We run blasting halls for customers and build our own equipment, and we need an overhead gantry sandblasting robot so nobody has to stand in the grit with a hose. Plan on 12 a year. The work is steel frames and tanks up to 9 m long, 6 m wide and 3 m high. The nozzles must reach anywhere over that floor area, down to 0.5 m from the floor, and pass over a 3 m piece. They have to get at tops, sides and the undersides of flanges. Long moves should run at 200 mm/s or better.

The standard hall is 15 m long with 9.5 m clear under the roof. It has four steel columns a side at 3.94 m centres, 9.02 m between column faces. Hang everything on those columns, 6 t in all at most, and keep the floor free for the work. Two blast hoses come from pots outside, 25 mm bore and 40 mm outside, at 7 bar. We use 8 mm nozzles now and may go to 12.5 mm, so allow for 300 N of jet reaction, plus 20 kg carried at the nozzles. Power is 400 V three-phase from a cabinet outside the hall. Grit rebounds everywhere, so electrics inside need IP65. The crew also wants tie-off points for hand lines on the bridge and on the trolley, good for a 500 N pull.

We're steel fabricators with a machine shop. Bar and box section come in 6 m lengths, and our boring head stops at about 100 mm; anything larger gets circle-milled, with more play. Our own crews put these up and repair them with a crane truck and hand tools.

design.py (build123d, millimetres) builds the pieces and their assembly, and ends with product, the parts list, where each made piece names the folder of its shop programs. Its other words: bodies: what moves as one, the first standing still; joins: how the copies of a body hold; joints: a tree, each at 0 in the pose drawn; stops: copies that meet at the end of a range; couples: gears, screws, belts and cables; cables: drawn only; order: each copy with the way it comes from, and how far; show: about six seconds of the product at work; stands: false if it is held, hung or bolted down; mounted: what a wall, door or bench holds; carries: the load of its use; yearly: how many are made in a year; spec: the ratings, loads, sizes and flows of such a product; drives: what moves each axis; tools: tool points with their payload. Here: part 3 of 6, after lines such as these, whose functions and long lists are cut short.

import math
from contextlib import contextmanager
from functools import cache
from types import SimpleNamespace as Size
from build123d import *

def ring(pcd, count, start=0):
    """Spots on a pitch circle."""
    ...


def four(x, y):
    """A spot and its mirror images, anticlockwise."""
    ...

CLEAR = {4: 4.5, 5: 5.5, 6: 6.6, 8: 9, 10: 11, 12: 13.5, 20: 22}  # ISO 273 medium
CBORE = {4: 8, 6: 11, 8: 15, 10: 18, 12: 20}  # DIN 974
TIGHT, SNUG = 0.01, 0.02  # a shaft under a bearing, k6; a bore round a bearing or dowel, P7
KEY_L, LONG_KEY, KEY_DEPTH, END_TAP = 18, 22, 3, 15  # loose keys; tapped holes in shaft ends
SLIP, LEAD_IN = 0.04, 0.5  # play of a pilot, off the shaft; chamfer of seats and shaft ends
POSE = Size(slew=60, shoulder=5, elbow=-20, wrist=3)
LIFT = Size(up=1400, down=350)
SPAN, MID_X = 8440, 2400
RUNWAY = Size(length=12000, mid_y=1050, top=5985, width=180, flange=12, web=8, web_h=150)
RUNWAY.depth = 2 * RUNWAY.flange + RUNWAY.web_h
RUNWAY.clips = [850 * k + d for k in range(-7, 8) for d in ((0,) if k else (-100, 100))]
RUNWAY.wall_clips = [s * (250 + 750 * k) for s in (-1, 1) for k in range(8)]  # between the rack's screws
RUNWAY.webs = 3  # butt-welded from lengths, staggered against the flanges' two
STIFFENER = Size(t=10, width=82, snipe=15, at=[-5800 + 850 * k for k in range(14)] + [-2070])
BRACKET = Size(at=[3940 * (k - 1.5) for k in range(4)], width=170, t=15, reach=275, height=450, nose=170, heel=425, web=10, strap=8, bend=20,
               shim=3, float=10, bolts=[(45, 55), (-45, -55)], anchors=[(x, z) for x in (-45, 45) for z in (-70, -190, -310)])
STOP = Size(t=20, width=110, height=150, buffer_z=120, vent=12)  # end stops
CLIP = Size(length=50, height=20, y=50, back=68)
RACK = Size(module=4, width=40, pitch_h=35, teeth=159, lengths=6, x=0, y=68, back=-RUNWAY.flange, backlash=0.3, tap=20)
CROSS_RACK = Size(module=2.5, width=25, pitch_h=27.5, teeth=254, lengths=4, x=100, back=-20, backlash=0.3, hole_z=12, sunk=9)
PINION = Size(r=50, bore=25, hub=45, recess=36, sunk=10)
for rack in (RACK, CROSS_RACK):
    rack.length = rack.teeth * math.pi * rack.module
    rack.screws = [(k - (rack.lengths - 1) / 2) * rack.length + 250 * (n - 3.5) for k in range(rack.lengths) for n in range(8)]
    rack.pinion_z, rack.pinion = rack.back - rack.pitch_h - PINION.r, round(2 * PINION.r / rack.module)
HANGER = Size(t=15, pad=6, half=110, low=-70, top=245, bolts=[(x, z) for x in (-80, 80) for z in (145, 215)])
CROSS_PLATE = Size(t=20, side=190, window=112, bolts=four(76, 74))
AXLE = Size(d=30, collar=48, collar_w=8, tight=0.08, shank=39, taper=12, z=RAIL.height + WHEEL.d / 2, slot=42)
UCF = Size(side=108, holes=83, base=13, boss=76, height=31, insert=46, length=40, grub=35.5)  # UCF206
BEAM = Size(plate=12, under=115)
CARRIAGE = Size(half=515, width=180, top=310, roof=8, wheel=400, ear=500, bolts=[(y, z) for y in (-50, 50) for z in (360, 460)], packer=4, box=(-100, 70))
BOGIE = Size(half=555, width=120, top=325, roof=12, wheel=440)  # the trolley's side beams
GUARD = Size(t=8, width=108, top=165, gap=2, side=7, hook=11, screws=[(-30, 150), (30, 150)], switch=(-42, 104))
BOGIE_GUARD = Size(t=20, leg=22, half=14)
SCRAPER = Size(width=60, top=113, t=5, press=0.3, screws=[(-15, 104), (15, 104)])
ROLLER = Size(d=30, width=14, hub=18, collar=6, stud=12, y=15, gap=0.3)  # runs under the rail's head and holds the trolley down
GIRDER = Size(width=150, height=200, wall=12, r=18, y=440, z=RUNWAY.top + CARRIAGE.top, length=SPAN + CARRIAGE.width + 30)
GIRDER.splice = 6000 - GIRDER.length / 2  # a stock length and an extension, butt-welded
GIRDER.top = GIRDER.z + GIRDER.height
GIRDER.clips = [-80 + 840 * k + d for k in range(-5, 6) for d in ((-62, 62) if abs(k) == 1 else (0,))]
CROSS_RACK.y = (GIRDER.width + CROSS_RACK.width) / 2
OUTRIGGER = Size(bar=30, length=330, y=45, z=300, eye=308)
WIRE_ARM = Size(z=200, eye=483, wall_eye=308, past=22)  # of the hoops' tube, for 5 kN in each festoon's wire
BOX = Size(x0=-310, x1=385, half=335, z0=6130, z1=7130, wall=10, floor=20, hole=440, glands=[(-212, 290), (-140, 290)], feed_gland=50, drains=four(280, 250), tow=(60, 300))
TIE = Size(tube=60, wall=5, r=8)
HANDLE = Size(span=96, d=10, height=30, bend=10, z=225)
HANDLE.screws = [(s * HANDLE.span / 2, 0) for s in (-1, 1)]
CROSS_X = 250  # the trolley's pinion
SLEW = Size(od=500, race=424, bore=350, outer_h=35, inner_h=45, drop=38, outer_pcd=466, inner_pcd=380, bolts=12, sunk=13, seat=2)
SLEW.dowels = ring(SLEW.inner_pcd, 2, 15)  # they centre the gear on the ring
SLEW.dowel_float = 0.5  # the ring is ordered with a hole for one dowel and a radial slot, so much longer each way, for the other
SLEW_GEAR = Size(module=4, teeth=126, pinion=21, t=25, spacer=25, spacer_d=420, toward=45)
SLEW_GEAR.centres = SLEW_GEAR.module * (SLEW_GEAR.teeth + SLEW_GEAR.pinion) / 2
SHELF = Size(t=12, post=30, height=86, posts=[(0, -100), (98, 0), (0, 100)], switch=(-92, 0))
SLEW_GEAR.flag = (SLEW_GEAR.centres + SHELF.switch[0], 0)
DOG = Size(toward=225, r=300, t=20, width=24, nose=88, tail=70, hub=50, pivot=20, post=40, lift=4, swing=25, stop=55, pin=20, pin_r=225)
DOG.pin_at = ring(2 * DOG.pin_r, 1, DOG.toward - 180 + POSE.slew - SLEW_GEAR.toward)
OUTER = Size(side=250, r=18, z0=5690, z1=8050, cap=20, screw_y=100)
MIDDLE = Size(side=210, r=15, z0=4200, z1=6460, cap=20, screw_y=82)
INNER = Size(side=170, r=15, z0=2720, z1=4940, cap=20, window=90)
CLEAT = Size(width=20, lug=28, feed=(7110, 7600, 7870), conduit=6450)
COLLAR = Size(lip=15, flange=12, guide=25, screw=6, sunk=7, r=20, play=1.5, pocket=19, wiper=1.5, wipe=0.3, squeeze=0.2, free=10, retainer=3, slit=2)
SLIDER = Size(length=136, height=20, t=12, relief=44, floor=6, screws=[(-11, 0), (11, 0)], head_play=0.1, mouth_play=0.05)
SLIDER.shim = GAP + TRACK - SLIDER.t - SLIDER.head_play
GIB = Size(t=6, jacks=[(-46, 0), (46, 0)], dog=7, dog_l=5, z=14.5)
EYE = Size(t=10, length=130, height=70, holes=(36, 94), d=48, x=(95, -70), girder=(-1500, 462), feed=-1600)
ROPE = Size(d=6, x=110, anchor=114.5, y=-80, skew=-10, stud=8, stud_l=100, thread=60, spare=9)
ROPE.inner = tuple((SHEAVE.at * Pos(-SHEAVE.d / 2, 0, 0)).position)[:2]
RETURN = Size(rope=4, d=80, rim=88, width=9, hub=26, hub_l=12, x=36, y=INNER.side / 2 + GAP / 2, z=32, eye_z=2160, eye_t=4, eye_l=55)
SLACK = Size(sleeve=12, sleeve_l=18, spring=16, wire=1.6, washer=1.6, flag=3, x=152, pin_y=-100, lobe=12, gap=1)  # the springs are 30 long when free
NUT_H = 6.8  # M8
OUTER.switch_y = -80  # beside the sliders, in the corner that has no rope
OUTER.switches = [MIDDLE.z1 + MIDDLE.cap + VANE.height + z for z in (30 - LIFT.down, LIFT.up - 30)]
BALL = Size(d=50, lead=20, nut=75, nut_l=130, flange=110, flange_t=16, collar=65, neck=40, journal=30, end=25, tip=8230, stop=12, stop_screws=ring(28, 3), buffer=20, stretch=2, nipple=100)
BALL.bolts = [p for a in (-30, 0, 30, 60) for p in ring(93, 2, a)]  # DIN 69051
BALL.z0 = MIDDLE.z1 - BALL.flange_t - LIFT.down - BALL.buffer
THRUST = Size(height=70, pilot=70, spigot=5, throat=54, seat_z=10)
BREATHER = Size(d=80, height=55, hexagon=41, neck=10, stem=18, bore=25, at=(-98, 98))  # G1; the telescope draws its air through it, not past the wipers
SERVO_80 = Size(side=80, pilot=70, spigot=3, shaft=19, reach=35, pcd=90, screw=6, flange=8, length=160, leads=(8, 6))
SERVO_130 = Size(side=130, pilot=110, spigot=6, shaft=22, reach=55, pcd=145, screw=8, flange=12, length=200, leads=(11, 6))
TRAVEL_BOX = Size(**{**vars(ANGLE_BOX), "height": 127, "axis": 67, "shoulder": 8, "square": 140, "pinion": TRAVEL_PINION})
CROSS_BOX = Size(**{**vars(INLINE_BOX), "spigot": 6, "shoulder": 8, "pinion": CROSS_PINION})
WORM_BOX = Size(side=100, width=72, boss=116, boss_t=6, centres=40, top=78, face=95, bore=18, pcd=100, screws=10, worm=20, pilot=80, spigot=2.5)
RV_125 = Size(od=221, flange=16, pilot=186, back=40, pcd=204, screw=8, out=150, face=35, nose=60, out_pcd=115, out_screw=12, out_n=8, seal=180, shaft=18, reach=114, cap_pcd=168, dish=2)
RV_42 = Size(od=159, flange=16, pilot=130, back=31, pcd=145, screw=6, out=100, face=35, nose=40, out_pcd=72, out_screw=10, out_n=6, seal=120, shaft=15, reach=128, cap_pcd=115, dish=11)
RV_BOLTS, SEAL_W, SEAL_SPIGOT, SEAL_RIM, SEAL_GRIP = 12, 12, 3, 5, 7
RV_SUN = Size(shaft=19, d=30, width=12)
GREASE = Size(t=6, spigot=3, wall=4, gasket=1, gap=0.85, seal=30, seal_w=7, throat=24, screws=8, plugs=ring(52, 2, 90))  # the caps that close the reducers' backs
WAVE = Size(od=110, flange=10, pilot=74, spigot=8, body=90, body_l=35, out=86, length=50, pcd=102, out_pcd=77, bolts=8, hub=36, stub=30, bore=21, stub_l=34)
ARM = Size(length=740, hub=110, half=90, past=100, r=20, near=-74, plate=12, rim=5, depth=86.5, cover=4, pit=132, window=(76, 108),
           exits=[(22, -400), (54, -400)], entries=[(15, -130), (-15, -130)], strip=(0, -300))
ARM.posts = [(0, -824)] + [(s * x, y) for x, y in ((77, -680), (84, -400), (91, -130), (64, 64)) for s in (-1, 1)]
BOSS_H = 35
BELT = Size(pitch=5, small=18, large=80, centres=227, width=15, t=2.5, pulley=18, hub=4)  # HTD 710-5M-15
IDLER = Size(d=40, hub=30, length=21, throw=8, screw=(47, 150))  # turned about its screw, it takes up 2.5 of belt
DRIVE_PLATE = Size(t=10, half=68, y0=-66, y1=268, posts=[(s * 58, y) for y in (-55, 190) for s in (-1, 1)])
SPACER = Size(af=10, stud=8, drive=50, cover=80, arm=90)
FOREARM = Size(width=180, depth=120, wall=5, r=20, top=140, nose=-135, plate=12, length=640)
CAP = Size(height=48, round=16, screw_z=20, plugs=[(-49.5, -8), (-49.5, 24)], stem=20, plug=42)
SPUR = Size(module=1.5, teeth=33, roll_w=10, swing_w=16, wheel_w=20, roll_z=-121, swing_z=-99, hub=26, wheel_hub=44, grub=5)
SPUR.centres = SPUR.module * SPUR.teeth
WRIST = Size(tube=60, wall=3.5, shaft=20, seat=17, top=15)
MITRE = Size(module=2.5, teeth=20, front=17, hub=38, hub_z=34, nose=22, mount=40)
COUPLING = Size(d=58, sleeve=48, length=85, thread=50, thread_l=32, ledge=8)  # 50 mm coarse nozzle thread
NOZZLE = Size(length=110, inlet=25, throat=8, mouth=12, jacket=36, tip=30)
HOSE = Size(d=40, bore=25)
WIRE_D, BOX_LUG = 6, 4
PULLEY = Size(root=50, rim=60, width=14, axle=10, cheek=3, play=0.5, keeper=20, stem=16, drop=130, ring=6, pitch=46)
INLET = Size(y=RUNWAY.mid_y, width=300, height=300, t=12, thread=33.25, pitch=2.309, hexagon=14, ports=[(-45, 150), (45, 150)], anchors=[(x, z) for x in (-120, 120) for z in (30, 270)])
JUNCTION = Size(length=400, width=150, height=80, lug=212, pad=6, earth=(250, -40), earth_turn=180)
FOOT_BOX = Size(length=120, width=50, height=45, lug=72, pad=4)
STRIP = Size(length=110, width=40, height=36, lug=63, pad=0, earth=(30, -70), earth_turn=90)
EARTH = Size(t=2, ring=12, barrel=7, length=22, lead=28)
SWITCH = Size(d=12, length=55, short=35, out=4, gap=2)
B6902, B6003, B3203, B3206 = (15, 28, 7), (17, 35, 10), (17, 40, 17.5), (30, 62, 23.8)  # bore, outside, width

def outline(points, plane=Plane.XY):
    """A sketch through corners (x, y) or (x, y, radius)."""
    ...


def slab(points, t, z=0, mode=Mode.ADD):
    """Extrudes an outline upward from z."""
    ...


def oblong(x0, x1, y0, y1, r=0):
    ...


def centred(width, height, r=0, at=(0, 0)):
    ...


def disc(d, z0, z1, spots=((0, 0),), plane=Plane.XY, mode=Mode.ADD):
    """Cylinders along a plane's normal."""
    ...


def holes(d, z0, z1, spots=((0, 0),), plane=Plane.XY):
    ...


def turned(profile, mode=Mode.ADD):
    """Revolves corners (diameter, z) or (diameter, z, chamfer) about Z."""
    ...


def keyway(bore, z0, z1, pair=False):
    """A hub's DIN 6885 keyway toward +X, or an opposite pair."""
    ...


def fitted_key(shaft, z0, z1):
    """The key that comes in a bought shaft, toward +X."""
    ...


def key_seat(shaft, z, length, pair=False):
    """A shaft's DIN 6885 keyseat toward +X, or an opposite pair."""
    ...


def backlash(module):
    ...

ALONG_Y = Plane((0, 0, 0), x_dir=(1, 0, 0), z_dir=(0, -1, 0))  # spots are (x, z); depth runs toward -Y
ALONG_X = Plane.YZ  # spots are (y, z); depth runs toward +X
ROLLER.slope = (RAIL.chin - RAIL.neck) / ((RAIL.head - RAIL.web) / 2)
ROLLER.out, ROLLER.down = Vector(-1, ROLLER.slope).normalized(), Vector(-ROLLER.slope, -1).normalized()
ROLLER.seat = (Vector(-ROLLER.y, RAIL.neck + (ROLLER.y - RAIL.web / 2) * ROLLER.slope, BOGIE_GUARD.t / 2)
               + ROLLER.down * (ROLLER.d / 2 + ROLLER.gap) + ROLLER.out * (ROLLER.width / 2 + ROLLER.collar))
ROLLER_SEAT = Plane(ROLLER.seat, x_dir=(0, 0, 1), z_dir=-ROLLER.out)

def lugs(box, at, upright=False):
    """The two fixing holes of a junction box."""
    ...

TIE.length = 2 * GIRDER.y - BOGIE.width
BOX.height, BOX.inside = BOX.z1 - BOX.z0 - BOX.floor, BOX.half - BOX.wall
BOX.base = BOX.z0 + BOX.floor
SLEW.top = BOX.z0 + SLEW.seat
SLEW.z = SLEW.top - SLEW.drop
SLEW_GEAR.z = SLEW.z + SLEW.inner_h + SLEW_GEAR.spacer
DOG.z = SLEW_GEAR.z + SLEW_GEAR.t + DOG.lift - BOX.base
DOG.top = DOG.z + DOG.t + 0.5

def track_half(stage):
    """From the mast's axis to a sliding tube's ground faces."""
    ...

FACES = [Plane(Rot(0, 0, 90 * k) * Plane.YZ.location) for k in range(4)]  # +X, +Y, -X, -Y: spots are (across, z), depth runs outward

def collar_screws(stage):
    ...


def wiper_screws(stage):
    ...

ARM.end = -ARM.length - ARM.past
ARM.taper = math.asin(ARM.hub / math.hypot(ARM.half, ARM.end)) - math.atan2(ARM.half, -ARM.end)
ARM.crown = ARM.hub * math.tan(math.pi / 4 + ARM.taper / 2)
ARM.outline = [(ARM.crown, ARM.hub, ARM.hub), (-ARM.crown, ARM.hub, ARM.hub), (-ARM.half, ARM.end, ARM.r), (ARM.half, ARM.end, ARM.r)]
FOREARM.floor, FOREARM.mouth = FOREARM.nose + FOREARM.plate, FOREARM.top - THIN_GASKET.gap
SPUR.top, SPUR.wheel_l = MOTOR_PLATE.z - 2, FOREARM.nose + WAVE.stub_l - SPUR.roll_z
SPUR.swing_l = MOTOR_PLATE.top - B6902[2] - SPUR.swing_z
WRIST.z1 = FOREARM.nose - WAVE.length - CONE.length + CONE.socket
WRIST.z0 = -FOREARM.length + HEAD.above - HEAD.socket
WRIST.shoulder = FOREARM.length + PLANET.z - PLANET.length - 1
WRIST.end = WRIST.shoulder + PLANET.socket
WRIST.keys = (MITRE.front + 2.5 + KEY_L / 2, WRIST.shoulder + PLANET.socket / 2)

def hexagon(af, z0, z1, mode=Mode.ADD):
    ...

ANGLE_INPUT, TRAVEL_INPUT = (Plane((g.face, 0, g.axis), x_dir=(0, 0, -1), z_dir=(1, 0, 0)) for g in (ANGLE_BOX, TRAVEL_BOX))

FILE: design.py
def make_worm_wheel():
    g, low = WORM_BOX, -WORM_BOX.boss_t - WORM_BOX.width
    with BuildPart() as part:
        disc(2 * g.centres - g.worm - 1, low, -g.boss_t - 0.1)
        holes(g.bore, low, 0)
        keyway(g.bore, low, 0)
    return part.part


def make_cycloidal_case(rv):
    """Its flange bears on z = 0; the output faces +Z."""
    with BuildPart() as part:
        turned([(rv.out + 0.1, -rv.back), (rv.pilot - SLIP, -rv.back, 1), (rv.pilot - SLIP, 0), (rv.od, 0), (rv.od, rv.flange), (rv.seal - SLIP, rv.flange),
                (rv.seal - SLIP, rv.flange + SEAL_SPIGOT), (rv.out + 0.1, rv.flange + SEAL_SPIGOT)])
        holes(CLEAR[rv.screw], 0, rv.flange, ring(rv.pcd, RV_BOLTS))
        holes(4, -rv.back, 12 - rv.back, ring(rv.cap_pcd, GREASE.screws, 22.5))
    return part.part


def make_cycloidal_output(rv, bolted_through):
    spots, back = ring(rv.out_pcd, rv.out_n), GREASE.spigot - rv.back
    with BuildPart() as part:
        turned([(0, back), (rv.out, back), (rv.out, rv.face, 1), (rv.nose - SLIP, rv.face), (rv.nose - SLIP, rv.face + 6, LEAD_IN), (0, rv.face + 6)])
        holes(RV_SUN.shaft + 0.1, -rv.back, 0)
        holes(RV_SUN.d + 0.1, -0.1, RV_SUN.width + 0.1)
        if bolted_through:
            holes(CLEAR[rv.out_screw], -rv.back, rv.face, spots)
        else:
            holes(rv.out_screw, rv.face - 22, rv.face, spots)
    return part.part


def make_shoulder_input():
    with BuildPart() as part:
        disc(RV_SUN.d, 0, RV_SUN.width)
        disc(RV_SUN.shaft, -RV_125.back - 10, 0)
        disc(RV_125.shaft, -RV_125.reach, 0)
        fitted_key(RV_125.shaft, 3 - RV_125.reach, 48 - RV_125.reach)
    return part.part


DRIVE_PLATE.z = -BOSS_H - ARM.plate - SPACER.drive - DRIVE_PLATE.t  # from the elbow reducer's flange
BELT.z = DRIVE_PLATE.z - BELT.hub - BELT.pulley
BELT.key = BELT.z + 12


def make_elbow_input():
    with BuildPart() as part:
        disc(RV_SUN.d, 0, RV_SUN.width)
        disc(RV_SUN.shaft, DRIVE_PLATE.z + B6902[2], 0)
        disc(RV_42.shaft - TIGHT, -RV_42.reach, 0)
        key_seat(RV_42.shaft, BELT.key, KEY_L)
        holes(5, -RV_42.reach, END_TAP - RV_42.reach)
    return part.part


def pulley_d(count):
    return count * BELT.pitch / math.pi


def make_pulley(count, bore, flanged):
    """HTD 5M, drawn at its pitch diameter."""
    with BuildPart() as part:
        disc(pulley_d(count), 0, BELT.pulley)
        if flanged:
            for z in (0, BELT.pulley - 1):
                disc(pulley_d(count) + 6, z, z + 1)
            holes(4, 0, -pulley_d(count), [(0, BELT.pulley / 2)], ALONG_X)
        else:
            disc(bore + 4, 0, BELT.pulley + BELT.hub)
        holes(bore, 0, BELT.pulley + BELT.hub)
        keyway(bore, 0, BELT.pulley + BELT.hub)
    return part.part


def make_belt():
    small, large = pulley_d(BELT.small) / 2, pulley_d(BELT.large) / 2
    sin = (large - small) / BELT.centres
    cos = math.sqrt(1 - sin * sin)
    with BuildPart() as part:
        with BuildSketch():
            for more, mode in ((BELT.t, Mode.ADD), (0, Mode.SUBTRACT)):
                a, b = large + more, small + more
                with BuildLine():
                    low = ThreePointArc((-a * cos, a * sin), (0, -a), (a * cos, a * sin))
                    high = ThreePointArc((b * cos, BELT.centres + b * sin), (0, BELT.centres + b), (-b * cos, BELT.centres + b * sin))
                    Line(low @ 1, high @ 0)
                    Line(high @ 1, low @ 0)
                make_face(mode=mode)
        extrude(amount=BELT.width, dir=(0, 0, 1))
    return part.part


def make_idler_hub():
    """An eccentric about its screw."""
    with BuildPart() as part:
        disc(IDLER.hub, 0, IDLER.length, [(IDLER.throw, 0)])
        holes(8.4, 0, IDLER.length)
    return part.part


def make_roll_case():
    w = WAVE
    with BuildPart() as part:
        turned([(w.hub + 0.1, w.spigot), (w.hub + 0.1, -w.flange), (w.out - 9.9, -w.flange), (w.out - 9.9, -w.body_l), (w.body, -w.body_l), (w.body, -w.flange),
                (w.od, -w.flange), (w.od, 0), (w.pilot - SLIP, 0), (w.pilot - SLIP, w.spigot, LEAD_IN)])
        holes(CLEAR[4], -w.flange, 0, ring(w.pcd, w.bolts, 22.5))
    return part.part


def make_roll_output():
    w = WAVE
    with BuildPart() as part:
        turned([(w.hub + 0.1, -w.length), (w.out - SLIP, -w.length, LEAD_IN), (w.out - SLIP, -w.body_l - 0.1), (w.out - 10, -w.body_l - 0.1),
                (w.out - 10, -w.flange - 0.1), (w.hub + 0.1, -w.flange - 0.1)])
        holes(4, -w.length, 11 - w.length, ring(w.out_pcd, w.bolts))
    return part.part


def make_wave_generator():
    w, shoulder = WAVE, SPUR.roll_z - FOREARM.nose
    with BuildPart() as part:
        turned([(w.bore, 2 - w.length), (w.hub, 2 - w.length), (w.hub, shoulder), (w.stub - 0.02, shoulder), (w.stub - 0.02, w.stub_l, LEAD_IN), (w.bore, w.stub_l)])
        slab(oblong(-w.stub, 1 - w.stub / 2, -w.stub, w.stub), w.stub_l, shoulder + SPUR.roll_w, Mode.SUBTRACT)  # flat for the set screw
    return part.part


def make_mitre_gear():
    """Straight bevel teeth about an apex at the origin, with a tooth on +X."""
    g, lean = MITRE, math.sqrt(0.5)
    r = g.module * g.teeth / 2
    cone = r / lean
    base = cone * math.cos(math.radians(20))
    involute = lambda rho: math.tan(math.acos(base / max(rho, base))) - math.acos(base / max(rho, base))
    half = lambda h: ((math.pi * g.module / 2 - 2 * backlash(g.module)) / (2 * cone) + involute(cone) - involute(cone + h)) / lean
    heights = [g.module * f for f in (-1.25, -0.5, 0.25, 1)]
    flank = [((r + h * lean) / (r - h * lean), half(h)) for h in heights]
    tooth = [(rho, -a) for rho, a in flank] + flank[::-1]
    section = [(rho * math.cos(2 * math.pi * k / g.teeth + a), rho * math.sin(2 * math.pi * k / g.teeth + a)) for k in range(g.teeth) for rho, a in tooth]
    with BuildPart() as part:
        loft([Face(Wire.make_polygon([(x * z, y * z, z) for x, y in section])) for z in (g.front, r + 5)], ruled=True)
        turned([(0, g.front), (2 * (2 * r - g.front), g.front), (2 * (r - 4), r + 4), (0, r + 4)], Mode.INTERSECT)
        disc(g.hub, r + 3, g.hub_z)
        disc(g.nose, g.hub_z, g.mount)
        holes(WRIST.seat, g.front, g.mount)
        keyway(WRIST.seat, g.front, g.mount, pair=True)
    return part.part


def make_slew_outer():
    spots = ring(SLEW.outer_pcd, SLEW.bolts)
    with BuildPart() as part:
        turned([(SLEW.race + 0.2, 0), (SLEW.od, 0, 2), (SLEW.od, SLEW.outer_h), (SLEW.race + 0.2, SLEW.outer_h),
                (SLEW.race + 0.2, 27), (SLEW.race + 18.2, 18), (SLEW.race + 0.2, 9)])
        holes(CLEAR[12], 0, SLEW.outer_h, spots)
        holes(CBORE[12], 0, SLEW.sunk, spots)
    return part.part


def make_slew_inner():
    fixed, floating = SLEW.dowels[0], Vector(SLEW.dowels[1])
    with BuildPart() as part:
        turned([(SLEW.bore, 0), (SLEW.race, 0), (SLEW.race, 12), (SLEW.race + 18, 21), (SLEW.race, 30), (SLEW.race, SLEW.inner_h), (SLEW.bore, SLEW.inner_h)])
        holes(CLEAR[12], 0, SLEW.inner_h, ring(SLEW.inner_pcd, SLEW.bolts))
        holes(8, SLEW.inner_h / 2, SLEW.inner_h, [fixed])
        with BuildSketch(Plane.XY.offset(SLEW.inner_h)):
            SlotCenterPoint(floating, floating + floating.normalized() * SLEW.dowel_float, 8)
        extrude(amount=-SLEW.inner_h / 2, mode=Mode.SUBTRACT)
    return part.part


THRUST.z = OUTER.z1 + OUTER.cap
BALL.seat = THRUST.z + THRUST.seat_z - BALL.z0
BALL.thread = (BALL.seat + B3206[2], BALL.seat + 40)


def make_ball_screw():
    b, run, tip = BALL, BALL.buffer + LIFT.down + LIFT.up + BALL.nut_l, BALL.tip - BALL.z0
    with BuildPart() as part:
        turned([(0, 0), (b.d, 0), (b.d, run), (b.collar, run), (b.collar, run + 20), (b.neck, run + 20), (b.neck, b.seat), (b.journal + TIGHT, b.seat),
                (b.journal + TIGHT, b.thread[1]), (b.end, b.thread[1]), (b.end, tip, 1), (0, tip)])
        slab(oblong(0, b.journal / 2 - 0.6, -4, 4), 60, tip - 65)  # key
        holes(10, 0, 24, b.stop_screws)
    return part.part


def make_ball_nut():
    with BuildPart() as part:
        turned([(BALL.d + 0.1, 0), (BALL.flange, 0), (BALL.flange, BALL.flange_t), (BALL.nut - SLIP, BALL.flange_t), (BALL.nut - SLIP, BALL.nut_l, 1), (BALL.d + 0.1, BALL.nut_l)])
        holes(10, 0, BALL.flange_t, BALL.bolts)
        holes(6, 0, BALL.nut, [(0, BALL.nipple)], ALONG_X)
    return part.part


def make_sheave(size, width, rope):
    """Its groove is one and a half ropes deep."""
    w, root = width / 2, size.d - rope - 0.6
    with BuildPart() as part:
        turned([(size.hub + 0.1, -w), (size.rim, -w), (size.rim, 1 - w), (root, -rope / 2), (root, rope / 2), (size.rim, w - 1), (size.rim, w), (size.hub + 0.1, w)])
    return part.part


def make_rope_eye():
    """A swaged eye that lies on z = 0; the rope leaves toward -Y."""
    with BuildPart() as part:
        disc(20, 0, RETURN.eye_t)
        slab(oblong(-5, 5, -20, 0), RETURN.eye_t)
        disc(8, 12, RETURN.eye_l, [(0, RETURN.eye_t + 1)], ALONG_Y)
        holes(8.2, 0, RETURN.eye_t)
    return part.part


def make_slider_shim():
    with BuildPart() as part:
        slab(centred(SLIDER.length, SLIDER.height), SLIDER.shim)
        holes(CLEAR[6], 0, SLIDER.shim, SLIDER.screws)
    return part.part


def make_gib_screw():
    """ISO 4028 M10 x 20; the shoulder behind its dog point lies on z = 0."""
    top = 20 - GIB.dog_l
    with BuildPart() as part:
        turned([(0, -GIB.dog_l), (GIB.dog, -GIB.dog_l, LEAD_IN), (GIB.dog, 0), (10, 0), (10, top), (0, top)])
        hexagon(5, top - 6, top, Mode.SUBTRACT)
    return part.part


def make_grease_nipple():
    with BuildPart() as part:
        turned([(0, -5.5), (6, -5.5), (6, 3), (4.5, 5), (6.5, 7.5), (4, 10.5), (0, 10.5)])
        hexagon(7, 0, 3)
    return part.part

def make_breather():
    b = BREATHER
    with BuildPart() as part:
        disc(INLET.thread, -b.stem, 0)
        hexagon(b.hexagon, 0, b.neck)
        turned([(0, b.neck), (b.d, b.neck), (b.d, b.height, 5), (0, b.height)])
        holes(b.bore, -b.stem, b.neck)
    return part.part


def make_rod(d, length):
    """Dowels, swage studs, proximity switches and plugs."""
    with BuildPart() as part:
        turned([(0, 0), (d, 0, LEAD_IN), (d, length, LEAD_IN), (0, length)])
    return part.part


def make_threaded_rod(d, length):
    with BuildPart() as part:
        disc(d, -length, 0)
    return part.part


def make_handle():
    h = HANDLE
    with BuildPart() as part:
        with BuildLine() as path:
            FilletPolyline((-h.span / 2, 0, 0), (-h.span / 2, 0, h.height), (h.span / 2, 0, h.height), (h.span / 2, 0, 0), radius=h.bend)
        with BuildSketch(Plane((-h.span / 2, 0, 0))):
            Circle(h.d / 2)
        sweep(path=path.line)
        holes(5, 0, 12, h.screws)
    return part.part


def make_junction_box(box):
    with BuildPart() as part:
        slab(centred(box.length, box.width, 5), box.height - 10)
        slab(centred(box.length + 2, box.width + 2, 6), 10, box.height - 10)  # lid
        slab(centred(box.length - 16, box.width + 2 * box.pad), box.height - 20, 5)  # cable entry plates
        slab(centred(2 * box.lug + 16, 24, 4), BOX_LUG)
        holes(CLEAR[6], 0, BOX_LUG, lugs(box, (0, 0)))
    return part.part


def make_distributor():
    with BuildPart() as part:
        slab(centred(2 * STRIP.lug + 14, 35), BOX_LUG)
        slab(centred(STRIP.length, STRIP.width), STRIP.height - 10)
        slab(centred(STRIP.length, STRIP.width / 2), STRIP.height)
        holes(CLEAR[6], 0, BOX_LUG, lugs(STRIP, (0, 0)))
    return part.part


def make_earth_lug():
    """A ring terminal on its serrated washer; the lead leaves toward +X."""
    e = EARTH
    with BuildPart() as part:
        disc(e.ring, 0, e.t)
        slab(oblong(0, e.length / 2 + 2, -2, 2), e.t)
        disc(e.barrel - 1, e.length / 2, e.length, [(0, e.barrel / 2)], ALONG_X)
        holes(6.4, 0, e.t)
    return part.part


def make_cleat(d, spot):
    """Holds a cable that runs along the outer tube at a spot."""
    height, r = -spot[0] - OUTER.side / 2, d / 2 + 4
    with BuildPart() as part:
        slab(centred(2 * CLEAT.lug + 14, CLEAT.width, 3), BOX_LUG)
        extrude(outline([(-r, 0), (r, 0), (r, height + r, r), (-r, height + r, r)], Plane.XZ), CLEAT.width / 2, both=True)
        holes(d, -CLEAT.width, CLEAT.width, [(0, height)], ALONG_Y)
        holes(CLEAR[6], 0, BOX_LUG, lugs(CLEAT, (0, 0)))
    return part.part


def make_forearm_connector():
    with BuildPart() as part:
        turned([(0, -CAP.stem), (20, -CAP.stem, 1), (20, 5), (26, 5, 1), (26, 22, 1), (21, 22), (17, CAP.plug), (0, CAP.plug)])
        hexagon(24, 0, 4)
    return part.part


def make_gland(thread, cable):
    with BuildPart() as part:
        disc(thread, -8, 0)
        hexagon(thread + 4, 0, 5)
        turned([(0, 5), (thread + 2, 5), (thread + 2, 20, 3), (0, 20)])
        holes(cable, -8, 20)
    return part.part


def make_grommet(wall, cable=12, hole=20):
    with BuildPart() as part:
        turned([(cable, -wall - 2), (hole + 3, -wall - 2, 1), (hole + 3, -wall), (hole, -wall), (hole, 0), (hole + 7, 0), (hole + 7, 4, 2), (cable, 4)])
    return part.part


def make_spacer(length):
    with BuildPart() as part:
        disc(6, -SPACER.stud, 0)
        hexagon(SPACER.af, 0, length)
        holes(6, length - 14, length)
    return part.part


def make_hose_coupling():
    """Takes the hose at -Z and the nozzle at +Z."""
    c = COUPLING
    with BuildPart() as part:
        turned([(HOSE.d + 0.5, -c.length), (c.sleeve, -c.length, 1), (c.sleeve, -6), (c.d, -2), (c.d, c.thread_l, 1), (c.thread, c.thread_l), (c.thread, 0),
                (HOSE.bore, 0), (HOSE.bore, -c.ledge), (HOSE.d + 0.5, -c.ledge)])
    return part.part


def make_nozzle():
    n, c = NOZZLE, COUPLING
    with BuildPart() as part:
        turned([(n.inlet, 0), (c.thread, 0), (c.thread, c.thread_l + 2), (n.jacket, c.thread_l + 14), (n.tip, n.length, 2), (n.mouth, n.length), (n.throat, 60), (n.throat, 48)])
    return part.part


WIRE_SPANS = {"Festoon wire": SPAN + 2 * OUTRIGGER.y, "Wall wire": RUNWAY.length}
PULLEY.z = (PULLEY.root + WIRE_D) / 2


def wire_studs(span):
    return [(x - ROPE.stud_l / 2, x + ROPE.stud_l / 2) for x in (-span / 2, span / 2)]


def make_festoon_wire(span):
    """Along X, drawn without its sag"""
    with BuildPart() as part:
        disc(WIRE_D, -span / 2, span / 2, plane=ALONG_X)
        for ends in wire_studs(span):
            disc(ROPE.stud, *ends, plane=ALONG_X)
    return part.part


def make_festoon_pulley(d, count):
    """The frame about a wire along X through the origin, with a keeper under the wire and clamps for count hoses or conduits."""
    p, inner = PULLEY, PULLEY.width / 2 + PULLEY.play
    r, clamps = p.rim / 2, [(p.pitch * (k - (count - 1) / 2), -p.drop) for k in range(count)]
    half = [(p.stem / 2, -p.drop), (p.stem / 2, -2 * p.keeper), (r, -p.keeper), (r, p.z + r, r)]
    with BuildPart() as part:
        extrude(outline(half + [(-x, *rest) for x, *rest in half[::-1]], Plane.XZ), inner + p.cheek, both=True)
        slab(centred(p.rim, 2 * inner), p.rim + p.z, WIRE_D / 2 - ROPE.stud - p.play, Mode.SUBTRACT)
        disc(p.axle, -inner, inner, [(0, p.z)], ALONG_Y)
        disc(d + 2 * p.ring, -p.stem / 2, p.stem / 2, clamps, ALONG_X)
        holes(d + 2 * p.play, -p.stem / 2, p.stem / 2, clamps, ALONG_X)
    return part.part


def make_festoon_sheave():
    p, w = PULLEY, PULLEY.width / 2
    half = [(p.axle + 0.1, w), (p.rim, w), (p.rim, w - 2), (p.root, WIRE_D / 2)]
    with BuildPart() as part:
        turned(half + [(d, -z) for d, z in half[::-1]])
    return part.part


def make_inlet_nipple():
    c = COUPLING
    with BuildPart() as part:
        disc(INLET.thread, -INLET.t, 0)
        hexagon(60, 0, INLET.hexagon)
        disc(c.thread, 0, INLET.hexagon + c.thread_l)
        holes(HOSE.bore, -INLET.t, INLET.hexagon + c.thread_l)
    return part.part


# ================================================================ where each copy stands, in the order of assembly
AT, BODIES, JOINS, STEPS, JOINTS, COUPLES = {}, {"runways": []}, [], [[]], [], []
FLIP, ON_XZ, ON_YZ, ENDS = Rot(180, 0, 0), Plane.XZ.location, Plane.YZ.location, (Rot(0, 0, 0), Rot(0, 0, 180))
WORLD, UP, DOWN = Location(), (0, 0, 1), (0, 0, -1)


def frame(origin, z, x):
    return Plane(origin, x_dir=x, z_dir=z).location


def point(at, *p):
    return [round(v, 3) for v in (at * Pos(*(p or (0, 0, 0)))).position]


def way(at, *v):
    return [round(c, 9) for c in (at * Pos(*(v or UP))).position - at.position]


def spread(at, spots, z=0):
    return [at * Pos(x, y, z) for x, y in spots]


def listed(piece, body, at, joins):
    AT.setdefault(piece, []).append(at)
    name = f"{piece}-{len(AT[piece])}"
    BODIES.setdefault(body, []).append(name)
    JOINS.extend([name, other, kind] for kind, others in joins.items() for other in others)
    return name


def fit(piece, body, *places, come=UP, travel=150, path=None, more=None, singly=False, **joins):
    """Puts copies in place. Each comes from its own direction come, or along its own path."""
    steps = {}
    for at in places:
        move = {"path": [way(at, *leg) for leg in path]} if path else {"from": way(at, *come), "travel": travel}
        steps.setdefault(len(steps) if singly else str(move), {"put": [], **(more or move)})["put"].append(listed(piece, body, at, joins))
    STEPS[-1].extend(steps.values())
    return [name for step in steps.values() for name in step["put"]]


def also(piece, body, at, **joins):
    """A further part of the bought unit just fitted."""
    STEPS[-1][-1]["put"].append(listed(piece, body, at, joins))
    return STEPS[-1][-1]["put"][-1:]


@contextmanager
def group(name, at=WORLD, come=UP, travel=300, path=None):
    """What is built aside, and then put in as one."""
    STEPS.append([])
    yield
    move = {"path": [way(at, *leg) for leg in path]} if path else {"from": way(at, *come), "travel": travel}
    steps = STEPS.pop()
    STEPS[-1].extend([{"group": name, "steps": steps}, {"put": ["@" + name], **move}])


def screw(piece, body, places, singly=False, path=None):
    return fit(piece, body, *places, travel=int(piece.rpartition("x")[2]) + 5, singly=singly, path=path)


def under(at, spots, z):
    return [place * FLIP for place in spread(at, spots, z)]


def joint(name, on, at, kind="hinge", moves=None, **more):
    JOINTS.append({"name": name, "type": kind, "on": on, "moves": moves or name, "at": point(at), "axis": way(at), **more})


def couple(follows, drive, ratio, follower, driver, **more):
    COUPLES.append({"follows": follows, "drive": drive, "ratio": ratio, "between": [*follower, *driver], **more})


def servo(kind, size, body, axis, at):
    """A servo whose rotor spins on a hinge of its own."""
    case = fit(kind, body, at)
    rotor = also(kind + " rotor", axis + " motor", at)
    screw(f"Cap screw M{size.screw}x{ {5: 16, 6: 20, 8: 25}[size.screw] }", body, spread(at, ring(size.pcd, 4, 45), size.flange), True)
    joint(axis + " motor", body, at)
    MOTORS[axis] = Size(by=case + rotor, at=at, size=size, body=body)


def bearing(name, fixed, turning, at, housing, shaft, come=UP):
    fit(f"Bearing {name} outer", fixed, at, come=come, **({"press": housing} if housing else {}))
    return also(f"Bearing {name} inner", turning, at, **({"press": shaft} if shaft else {}))


def key(body, at, shaft, z, into, path=None, piece="Key", pair=False):
    fit(piece, body, *[at * end * Pos(shaft / 2 - KEY_DEPTH, 0, z) * ON_YZ for end in ENDS[:1 + pair]], travel=20, path=path, press=into)


def end_screw(body, at, washer):
    fit(washer, body, at, travel=20)
    screw("Button screw M5x10", body, [at * Pos(0, 0, 2)])


def rack_place(track, rack):
    return track * Pos(rack.x, rack.y, rack.back) * FLIP


def meshed(track, rack, at):
    """at, turned about its axis so that a pinion's tooth stands in a gap of the track's rack."""
    place = rack_place(track, rack)
    angle = (place.inverse() * at).position.X % (math.pi * rack.module) / PINION.r
    return frame(at.position, way(at), way(place, -math.sin(angle), 0, -math.cos(angle)))


def gear_drive(axis, body, box, size, at, out, ratio):
    """A gearbox with its servo; the output turns on a hinge of its own."""
    angled = size is TRAVEL_BOX
    motor = at * (TRAVEL_INPUT.location if angled else Pos(0, 0, size.height))
    fit(box, body, at, travel=100)
    sleeve, output = also(box + " input", axis + " motor", motor), also(box + " output", axis + " pinion", out)
    screw("Cap screw M10x25" if angled else "Cap screw M8x20", body, spread(at, ring(size.pcd, 4, 45), size.t))
    servo(*(("Servo 1500 W", SERVO_130) if angled else ("Servo 750 W", SERVO_80)), body, axis, motor)
    joint(axis + " pinion", body, at)
    couple(axis + " motor", axis + " pinion", ratio, sleeve, output, unit=True)


def pinion(piece, axis, size, out):
    at = out * Pos(0, 0, -size.shoulder - size.pinion.length)
    name, end = fit(piece, axis + " pinion", at, come=DOWN, travel=60), at * Pos(0, 0, size.pinion.sunk) * FLIP
    fit("Pinion washer", axis + " pinion", end, travel=20)
    screw("Bolt M10x20", axis + " pinion", [end * Pos(0, 0, 3)])
    return name


def lay_track(body, at, rail, near, far):
    """A rail between two rows of clips."""
    clips = spread(at, [(x, 0) for x in near]) + spread(at * ENDS[1], [(-x, 0) for x in far])
    fit(rail, body, at, travel=200)
    fit("Rail clip", body, *clips)
    screw("Bolt M12x30", body, [clip * Pos(0, -CLIP.y, CLIP.height) for clip in clips])


def spliced(body, *lengths):
    """Lengths laid end to end and butt-welded. The welder's bevels are drawn square"""
    names = [fit(piece, body, at, more={"from": UP, "travel": 250})[0] for piece, at in lengths]
    JOINS.extend([a, b, "weld"] for a, b in zip(names, names[1:]))
    return names


def weld_stops(body, at, stop, length, ends):
    """End stops are MAG-welded to a beam before it is painted."""
    stops = [at * end * Pos(-length / 2 - STOP.t, 0, 0) * ON_YZ for end in ENDS]
    for place, beam in zip(stops, ends):
        fit(stop, body, place, come=DOWN, weld=beam)
    return [place * Pos(0, STOP.buffer_z, STOP.t) for place in stops]


def weld_beam(body, at, size, plain, other, roof, end):
    top = fit(roof, body, at * Pos(0, 0, size.top - size.roof))
    sides = [fit(piece, body, at * Pos(0, y, 0) * ON_XZ, come=(0, -1, 0), weld=top)[0] for piece, y in ((plain, BEAM.plate - size.width / 2), (other, size.width / 2))]
    return top, sides, fit(end, body, *[at * e * Pos(size.half, 0, 0) * ON_YZ for e in ENDS], weld=top + sides)


def wheel_sets(body, at, size, axle_piece, guides):
    for x in (-size.wheel, size.wheel):
        name, centre = f"wheel {len(AT.get('Flange bearing', [])) // 2 + 1}", at * Pos(x, 0, AXLE.z) * Rot(-90, 0, 0)
        with group(name + " set", at, DOWN, 250):
            fit("Guide wheel" if guides else "Floating wheel", name, centre, press=fit(axle_piece, name, centre))
        outward = ENDS[x < 0]
        for side in (centre * Pos(0, 0, size.width / 2), centre * FLIP * Pos(0, 0, size.width / 2)):
            fit("Flange bearing", body, side, travel=42)
            also("Flange bearing insert", name, side * outward)
            screw("Set screw M6x8", name, [side * outward * Pos(UCF.insert / 2, 0, UCF.grub) * ON_YZ])
            screw("Bolt M10x25", body, spread(side, four(UCF.holes / 2, UCF.holes / 2), UCF.base), True, [(0, 0, 60), (x, 0, 0)])
        joint(name, body, centre)


def buffers(body, places, switched):
    fit("Buffer", body, *places, travel=30)
    for s, at in zip((1, -1), places if switched else ()):
        fit("Switch magnet", body, at * Pos(s * GUARD.switch[0], GUARD.switch[1] - STOP.buffer_z, 0), travel=20)


def switch(piece, body, tip, nut, come=UP):
    """Screwed in to its gap, and locked by a nut."""
    fit(piece, body, tip, come=come, travel=60)
    fit("Switch nut", body, tip * nut, travel=60)
    return tip


def rail_guards(body, at, size, switches):
    face, (piece, t, bolt) = size.half + BEAM.plate, ("Trolley guard", BOGIE_GUARD.t, "Bolt M10x30") if size is BOGIE else ("Rail guard", GUARD.t, "Bolt M8x20")
    for end, x in zip(ENDS, (face, -face - t)):
        guard, blade, count = at * Pos(x, 0, 0) * ON_YZ, at * end * Pos(face - SCRAPER.t, 0, 0) * ON_YZ, len(AT.get(piece, [])) + 1
        with group(f"{piece.lower()} {count}", guard, (-1, 0, 0), 100):
            fit(piece, body, guard)
            fit("Rail scraper", body, blade, come=DOWN, travel=20)
            screw("Button screw M5x12", body, under(blade, SCRAPER.screws, 0))
            if size is BOGIE:
                stud = guard * ROLLER_SEAT.location
                fit("Roller stud", body, stud, travel=25)
                also("Counter-roller", f"counter-roller {count}", stud * Pos(0, 0, ROLLER.collar))
                joint(f"counter-roller {count}", body, stud * Pos(0, 0, ROLLER.collar + ROLLER.width / 2))
        screw(bolt, body, spread(at * end * Pos(face, 0, 0) * ON_YZ, GUARD.screws, t))
    tips = [at * Pos(s * (face + t + SWITCH.out), *GUARD.switch) * Rot(0, -90 * s, 0) for s in (1, -1)]
    return [switch("Travel switch", body, tip, Pos(0, 0, SWITCH.out) * FLIP, DOWN) for tip in tips if switches]


def junction_box(piece, size, body, at):
    fit(piece, body, at, travel=50)
    screw("Cap screw M6x12", body, spread(at, lugs(size, (0, 0)), BOX_LUG))
    if size is not FOOT_BOX:
        stud = at * Pos(*size.earth) * Rot(0, 0, size.earth_turn)
        fit("Earth lug", body, stud, travel=20)
        screw("Cap screw M6x10", body, [stud * Pos(0, 0, EARTH.t)])
        EARTHS.append((body, stud))


MOTORS, EARTHS = {}, []

# ---------------------------------------------------------------- runways
SIDES = {"left": (MID_X - SPAN / 2, 90), "right": (MID_X + SPAN / 2, -90)}
TRACKS = {side: Pos(x, RUNWAY.mid_y, RUNWAY.top) * Rot(0, 0, turn) for side, (x, turn) in SIDES.items()}
RACKS = {}
for side, track in TRACKS.items():
    for k, x in enumerate(BRACKET.at):
        at = track * Pos(x, 0, -RUNWAY.depth - BRACKET.shim)
        with group(f"{side} bracket {k + 1}", at, (0, -1, 0)):
            wall = fit("Wall plate", "runways", at * Pos(0, BRACKET.reach + BRACKET.t, 0) * ON_XZ)
            top = fit("Bracket seat", "runways", at * Pos(0, 0, -BRACKET.t), weld=wall)
            web = fit("Bracket web", "runways", at * Pos(-BRACKET.web / 2, 0, 0) * ON_YZ, weld=wall + top)
            fit("Bracket strap", "runways", at * Pos(-BRACKET.width / 2, 0, 0) * ON_YZ, come=(-1, 0, 0), travel=400, weld=web + top)
        fit("Runway shim", "runways", at)
    with group(f"{side} runway"):
        length, floor = RUNWAY.length / RUNWAY.webs, RUNWAY.flange - RUNWAY.depth
        lower = spliced("runways", *[("Lower flange", track * Pos(0, 0, -RUNWAY.depth) * e) for e in ENDS[::-1]])
        web = spliced("runways", *[("Runway web", track * Pos(x, 0, floor)) for x in (-length, 0, length)])
        upper = spliced("runways", ("Upper flange", track * Rot(0, 180, 0)), ("Upper flange", track * Pos(0, 0, -RUNWAY.flange)))
        JOINS.extend([flange[k], part, "weld"] for flange in (lower, upper) for k in (0, 1) for part in web[k:k + 2])
        for x in STIFFENER.at:
            fit("Stiffener", "runways", track * Pos(x + STIFFENER.t / 2, -RUNWAY.web / 2, floor) * ENDS[1] * ON_YZ, come=(1, 0, 0), weld=[web[round(x / length) + 1]])
        stops = weld_stops("runways", track, "Runway stop", RUNWAY.length, zip(upper, lower))
    low = -RUNWAY.depth - BRACKET.shim - BRACKET.t
    for at in [track * Pos(x, 0, 0) * end * Pos(*BRACKET.bolts[0]) for x in BRACKET.at for end in ENDS]:
        screw("Bolt M12x50", "runways", [at * Pos(0, 0, RUNWAY.flange - RUNWAY.depth)], path=[(0, 0, 55), (0, 100, 0)])
        for piece, z in (("Washer M12", low), ("Nut M12", low - 2.5)):
            fit(piece, "runways", at * Pos(0, 0, z) * FLIP, path=[(0, 0, 25), (150, 0, 0)])
    RACKS[side] = fit("Runway rack", "runways", rack_place(track, RACK), come=(0, -1, 0), travel=60)
    screw("Cap screw M10x25", "runways", spread(track, [(x, RACK.y) for x in RACK.screws]))
    lay_track("runways", track, "Runway rail", RUNWAY.clips, RUNWAY.wall_clips)
    buffers("runways", stops, side == "right")

# ---------------------------------------------------------------- bridge
CARRIAGES = {side: Pos(x, 0, RUNWAY.top) * Rot(0, 0, turn) for side, (x, turn) in SIDES.items()}
BRIDGE_BOXES = {side: at * Pos(*CARRIAGE.box, CARRIAGE.top) for side, at in CARRIAGES.items()}
PACKERS = [end * Pos(GIRDER.y - GIRDER.width / 2 - CARRIAGE.packer, 0, 0) * ON_YZ for end in ENDS]
for side, at in CARRIAGES.items():
    axis, sense = f"{side} travel", 1 if side == "left" else -1
    with group(f"{side} carriage"):
        roof, _, ends = weld_beam("bridge", at, CARRIAGE, "Carriage side", "Carriage drive side", "Carriage roof", "Carriage end")
        fit("Girder cleat", "bridge", *[at * packer * Pos(0, 0, -BEAM.plate) for packer in PACKERS], come=(0, 1, 0), weld=roof)
        rear, front = ends[::sense]
        fit("Wire arm", "bridge", at * frame((sense * (CARRIAGE.half + BEAM.plate), OUTRIGGER.y, WIRE_ARM.z), (sense, 0, 0), (0, 1, 0)), weld=[rear])
        if side == "left":
            fit("Outrigger", "bridge", at * frame((-CARRIAGE.half - BEAM.plate, OUTRIGGER.y, OUTRIGGER.z), (-1, 0, 0), (0, 1, 0)), weld=[front])
        wheel_sets("bridge", at, CARRIAGE, "Bridge axle", side == "left")
        junction_box("Junction box", JUNCTION, "bridge", BRIDGE_BOXES[side])
    face = CARRIAGE.width / 2 + HANGER.pad + HANGER.t
    hanger, box = at * Pos(0, face, 0) * ON_XZ, at * frame((0, face, RACK.pinion_z), (0, 1, 0), (-1, 0, 0))
    out = meshed(TRACKS[side], RACK, box)
    fit("Hanger pad", "bridge", hanger * Pos(0, 0, HANGER.t), come=DOWN, travel=50)
    with group(axis + " drive", at, path=[(0, 45, 0), (0, 0, -600)]):
        fit("Drive hanger", "bridge", hanger)
        gear_drive(axis, "bridge", "Travel gearbox", TRAVEL_BOX, box, out, 50)
        couple(axis + " pinion", "bridge", -sense * math.degrees(1 / PINION.r), pinion("Travel pinion", axis, TRAVEL_BOX, out), RACKS[side])
    fit("Washer M12", "bridge", *under(hanger, HANGER.bolts, 0), travel=20)
    screw("Bolt M12x35", "bridge", under(hanger, HANGER.bolts, -2.5))
    BRIDGE_SWITCHES = rail_guards("bridge", at, CARRIAGE, side == "right")

FRONT, REAR = Pos(MID_X, -GIRDER.y, GIRDER.top), Pos(MID_X, GIRDER.y, GIRDER.top)
GIRDER_EYE = frame((*EYE.girder, GIRDER.z), (1, 0, 0), DOWN)
CARRIAGE.entry = CARRIAGE.top + JUNCTION.height / 2
FEED_EYE = frame((EYE.feed, GIRDER.y + GIRDER.width / 2, RUNWAY.top + CARRIAGE.entry), (1, 0, 0), (0, 1, 0))
for side, at in (("Rear", REAR), ("Front", FRONT)):
    with group(side.lower() + " girder"):
        tube = spliced("bridge", (side + " girder", at), (side + " extension", at))
        if at is REAR:
            fit("Hose eye", "bridge", GIRDER_EYE, FEED_EYE, come=(1, 0, 0), weld=tube[:1])
        stops = weld_stops("bridge", at, "Girder stop", GIRDER.length, zip(tube))
        lay_track("bridge", at, "Girder rail", GIRDER.clips, GIRDER.clips)
        if at is FRONT:
            bed = rack_place(at, CROSS_RACK)
            RACKS["cross"] = fit("Girder rack", "bridge", bed, come=(0, -1, 0), travel=60)
            screw("Cap screw M8x25", "bridge", spread(bed * ON_XZ, [(x, CROSS_RACK.hole_z) for x in CROSS_RACK.screws], CROSS_RACK.width / 2 - CROSS_RACK.sunk))
        buffers("bridge", stops, at is REAR)
for at in CARRIAGES.values():
    fit("Girder packer", "bridge", *[at * packer for packer in PACKERS], come=(0, 1, 0), travel=200)
    for end in ENDS:
        for face, bolt, packer in zip(ENDS, ("Bolt M12x25", "Bolt M12x30"), (0, CARRIAGE.packer)):
            screw(bolt, "bridge", spread(at * end * Pos(GIRDER.y, 0, 0) * face * ON_YZ, CARRIAGE.bolts, GIRDER.width / 2 + packer + BEAM.plate))

# ---------------------------------------------------------------- trolley
BOGIES = [Pos(0, y, GIRDER.top) for y in (-GIRDER.y, GIRDER.y)]
MAST = Rot(0, 0, POSE.slew)
SHELF_AT = Rot(0, 0, SLEW_GEAR.toward) * Pos(SLEW_GEAR.centres, 0, BOX.base + SHELF.height)
DOG_AT = Rot(0, 0, DOG.toward) * Pos(DOG.r, 0, BOX.base)
GEAR_AT = Rot(0, 0, SLEW_GEAR.toward) * Pos(0, 0, SLEW_GEAR.z)
with group("trolley", travel=700):
    floor = fit("Box floor", "trolley", Pos(0, 0, BOX.z0))
    fit("Shelf post", "trolley", *spread(SHELF_AT, SHELF.posts, -SHELF.height), weld=floor)
    DOG_STOPS = fit("Shelf post", "trolley", *[DOG_AT * Rot(0, 0, s * DOG.swing) * Pos(DOG.stop, s * (DOG.width + SHELF.post) / 2, 0) for s in (-1, 1)], weld=floor)
    fit("Dog post", "trolley", DOG_AT, weld=floor)
    walls = [fit(piece, "trolley", Pos(0, y, BOX.base) * ON_XZ, come=(0, 1, 0), weld=floor)[0] for piece, y in (("Box front", -BOX.inside), ("Box back", BOX.half))]
    ties = []
    for piece, x, tie in (("Box end", BOX.x0, BOX.x0 - TIE.tube / 2), ("Box hatch end", BOX.x1 - BOX.wall, BOX.x1 + TIE.tube / 2)):
        end = fit(piece, "trolley", Pos(x, 0, BOX.base) * ON_YZ, come=(0, 0, x / abs(x)), weld=floor + walls)
        ties += fit("Trolley tie", "trolley", Pos(tie, TIE.length / 2, GIRDER.top + BOGIE.top - BOGIE.roof - TIE.tube / 2) * ON_XZ, come=(x / abs(x), 0, 0), weld=end)
    for at, s in zip(BOGIES, (-1, 1)):
        with group("front bogie" if s < 0 else "rear bogie", come=(0, s, 0)):
            _, sides, _ = weld_beam("trolley", at, BOGIE, "Bogie side", "Bogie side", "Bogie roof", "Bogie end")
        JOINS.extend([sides[s < 0], tie, "weld"] for tie in ties)
    for at in BOGIES:
        wheel_sets("trolley", at, BOGIE, "Trolley axle", at is BOGIES[0])
    fit("Slewing ring outer", "trolley", Pos(0, 0, SLEW.top - SLEW.outer_h), come=DOWN)
    also("Slewing ring inner", "mast", MAST * Pos(0, 0, SLEW.z))
    screw("Cap screw M12x40", "trolley", under(WORLD, ring(SLEW.outer_pcd, SLEW.bolts), SLEW.top - SLEW.outer_h + SLEW.sunk))
    for piece, at in zip(("Gland M50", "Gland M20"), under(WORLD, BOX.glands, BOX.z0)):
        fit(piece, "trolley", at, travel=20)
    fit("Tow eye", "trolley", *under(WORLD, [BOX.tow], BOX.z0), travel=30)
    fit("Slew spacer", "mast", MAST * Pos(0, 0, SLEW.z + SLEW.inner_h), travel=1100)
    slew_gear = fit("Slew gear", "mast", GEAR_AT, travel=1100)
    fit("Long dowel", "mast", *under(MAST, SLEW.dowels, SLEW_GEAR.z + SLEW_GEAR.t), come=DOWN, travel=1100, press=slew_gear)
    fit("Stop pin", "mast", *spread(GEAR_AT, DOG.pin_at), travel=1100, press=slew_gear)
    fit("Slew dog", "slew dog", DOG_AT * Pos(0, 0, DOG.z), travel=1100)
    fit("Pinion washer", "trolley", DOG_AT * Pos(0, 0, DOG.top), travel=1100)
    screw("Bolt M10x20", "trolley", [DOG_AT * Pos(0, 0, DOG.top + 3)])
    joint("slew dog", "trolley", DOG_AT * Pos(0, 0, DOG.z + DOG.t / 2), range=[-DOG.swing, DOG.swing])
box = frame((CROSS_X, CROSS_PLATE.t - BOX.inside, GIRDER.top + CROSS_RACK.pinion_z), (0, 1, 0), (-1, 0, 0))
with group("cross drive", path=[(0, 50, 0), (0, 0, 900)]):
    out = meshed(FRONT, CROSS_RACK, box)
    fit("Cross plate", "trolley", box * Pos(0, 0, -CROSS_PLATE.t))
    gear_drive("cross", "trolley", "Cross gearbox", CROSS_BOX, box, out, 60)
    couple("cross pinion", "trolley", -math.degrees(1 / PINION.r), pinion("Cross pinion", "cross", CROSS_BOX, out), RACKS["cross"])
fit("Washer M10", "trolley", *spread(box, CROSS_PLATE.bolts), travel=20, singly=True)
screw("Bolt M10x30", "trolley", spread(box, CROSS_PLATE.bolts, 2), singly=True)
rail_guards("trolley", BOGIES[0], BOGIE, False)
TROLLEY_SWITCHES = rail_guards("trolley", BOGIES[1], BOGIE, True)


# ---------------------------------------------------------------- mast
def slider(piece, body, back, length):
    fit(piece, body, back * Rot(-90, 0, 0), come=(0, -1, 0), travel=30)
    screw(f"Button screw M6x{length}", body, spread(back, SLIDER.screws, SLIDER.floor))


def head_sliders(piece, size, body):
    for face in FACES:
        edge = MAST * face.location * Pos(0, size.z1 + size.cap / 2, track_half(size))
        fit("Slider shim", body, edge, travel=30)
        slider(piece, body, edge * Pos(0, 0, SLIDER.shim), 20)


def guide(stage, size, piece, sliding, body):
    """A mouth's guide, slid down over the tube that runs in it. Gives its copies."""
    first = len(BODIES[body])
    with group(stage.lower() + " guide", travel=1200):
        fit(stage + " guide", body, MAST * Pos(0, 0, size.guide_z))
        for k, face in enumerate(FACES):
            back = MAST * face.location * Pos(0, size.guide_z + GIB.z, track_half(sliding) + SLIDER.mouth_play + SLIDER.t)
            with group(f"{stage.lower()} gib {k + 1}", come=DOWN, travel=40):
                fit("Gib", body, back)
                slider(piece, body, back * FLIP, 12)
            fit("Gib screw", body, *spread(back, GIB.jacks, GIB.t), travel=30)
    return BODIES[body][first:]


def collar(stage, size, body, turn):
    """The guide is clamped steel on steel; wiper and retainer have screws of their own."""
    z = size.guide_z - COLLAR.wiper + COLLAR.squeeze - COLLAR.retainer
    for x, y in collar_screws(size):
        screw("Cap screw M6x30", body, under(MAST, [(x, y)], size.guide_z + COLLAR.sunk), path=[(0, 0, 45), (2 * x, -2 * y, 0)])
    for layer, level in (("wiper", size.guide_z - COLLAR.wiper), ("retainer", z)):
        fit(f"{stage} {layer}", body, *[MAST * Rot(0, 0, turn) * e * Pos(0, 0, level) for e in ENDS], come=(0, -1, 0), travel=200)
    screw("Button screw M5x12", body, under(MAST, wiper_screws(size), z), singly=True)


def rope_anchor(at):
    """The rope draws its washer up against a sleeve, which carries the load; the spring round the sleeve only senses slack. The nuts set the rope's length."""
    stud, z = at * Pos(ROPE.anchor, ROPE.y, 0), OUTER.guide_z
    fit("Rope stud", "mast", stud * Pos(0, 0, ROPE.z), come=DOWN, travel=80)
    fit("Slack spring", "mast", stud * Pos(0, 0, z - SLACK.sleeve_l), come=DOWN, travel=50)
    for piece, height in (("Collar sleeve", SLACK.sleeve_l), ("Washer M8", SLACK.washer), ("Nut M8", NUT_H), ("Slack flag", SLACK.flag), ("Nut M8", NUT_H)):
        z -= height
        fit(piece, "mast", (at if piece == "Slack flag" else stud) * Pos(0, 0, z), come=DOWN, travel=50)
    tip = z + NUT_H + SLACK.flag + SLACK.gap
    fit("Flag pin", "mast", at * Pos(SLACK.x, SLACK.pin_y, ROPE.z), come=DOWN, travel=70, press=["Outer guide-1"])
    return switch("Limit switch", "mast", at * Pos(SLACK.x, ROPE.y, tip), Pos(0, 0, OUTER.guide_z + COLLAR.guide - tip))


def lift_switch(piece, z):
    tip = track_half(MIDDLE) + SWITCH.gap
    return switch(piece, "mast", MAST * frame((-tip, OUTER.switch_y, z), (-1, 0, 0), UP), Pos(0, 0, OUTER.side / 2 - tip))


def cleat(piece, z):
    at, path = MAST * ENDS[1] * Pos(OUTER.side / 2, 0, z) * ON_YZ, [(0, 0, 20), (0, 800, 0)] if z < BOX.z1 else None
    fit(piece, "mast", at, path=path)
    screw("Cap screw M6x10", "mast", spread(at, lugs(CLEAT, (0, 0)), BOX_LUG), path=path)


MIDDLE.top, INNER.top = MIDDLE.z1 + MIDDLE.cap, INNER.z1 + INNER.cap
OUTER.guide_z, MIDDLE.guide_z = (size.z0 - COLLAR.flange - COLLAR.guide for size in (OUTER, MIDDLE))
ROPE.z = OUTER.guide_z - SLACK.sleeve_l - SLACK.washer - 2 * NUT_H - SLACK.flag - ROPE.spare
RETURN.top = THRUST.z + NUT_H + 2 * ROPE.spare
EYES = [MAST * e * frame((x, -MIDDLE.side / 2 - COLLAR.lip, MIDDLE.z0 - COLLAR.flange / 2), (-1, 0, 0), (0, -1, 0)) for e, x in zip(ENDS, EYE.x)]
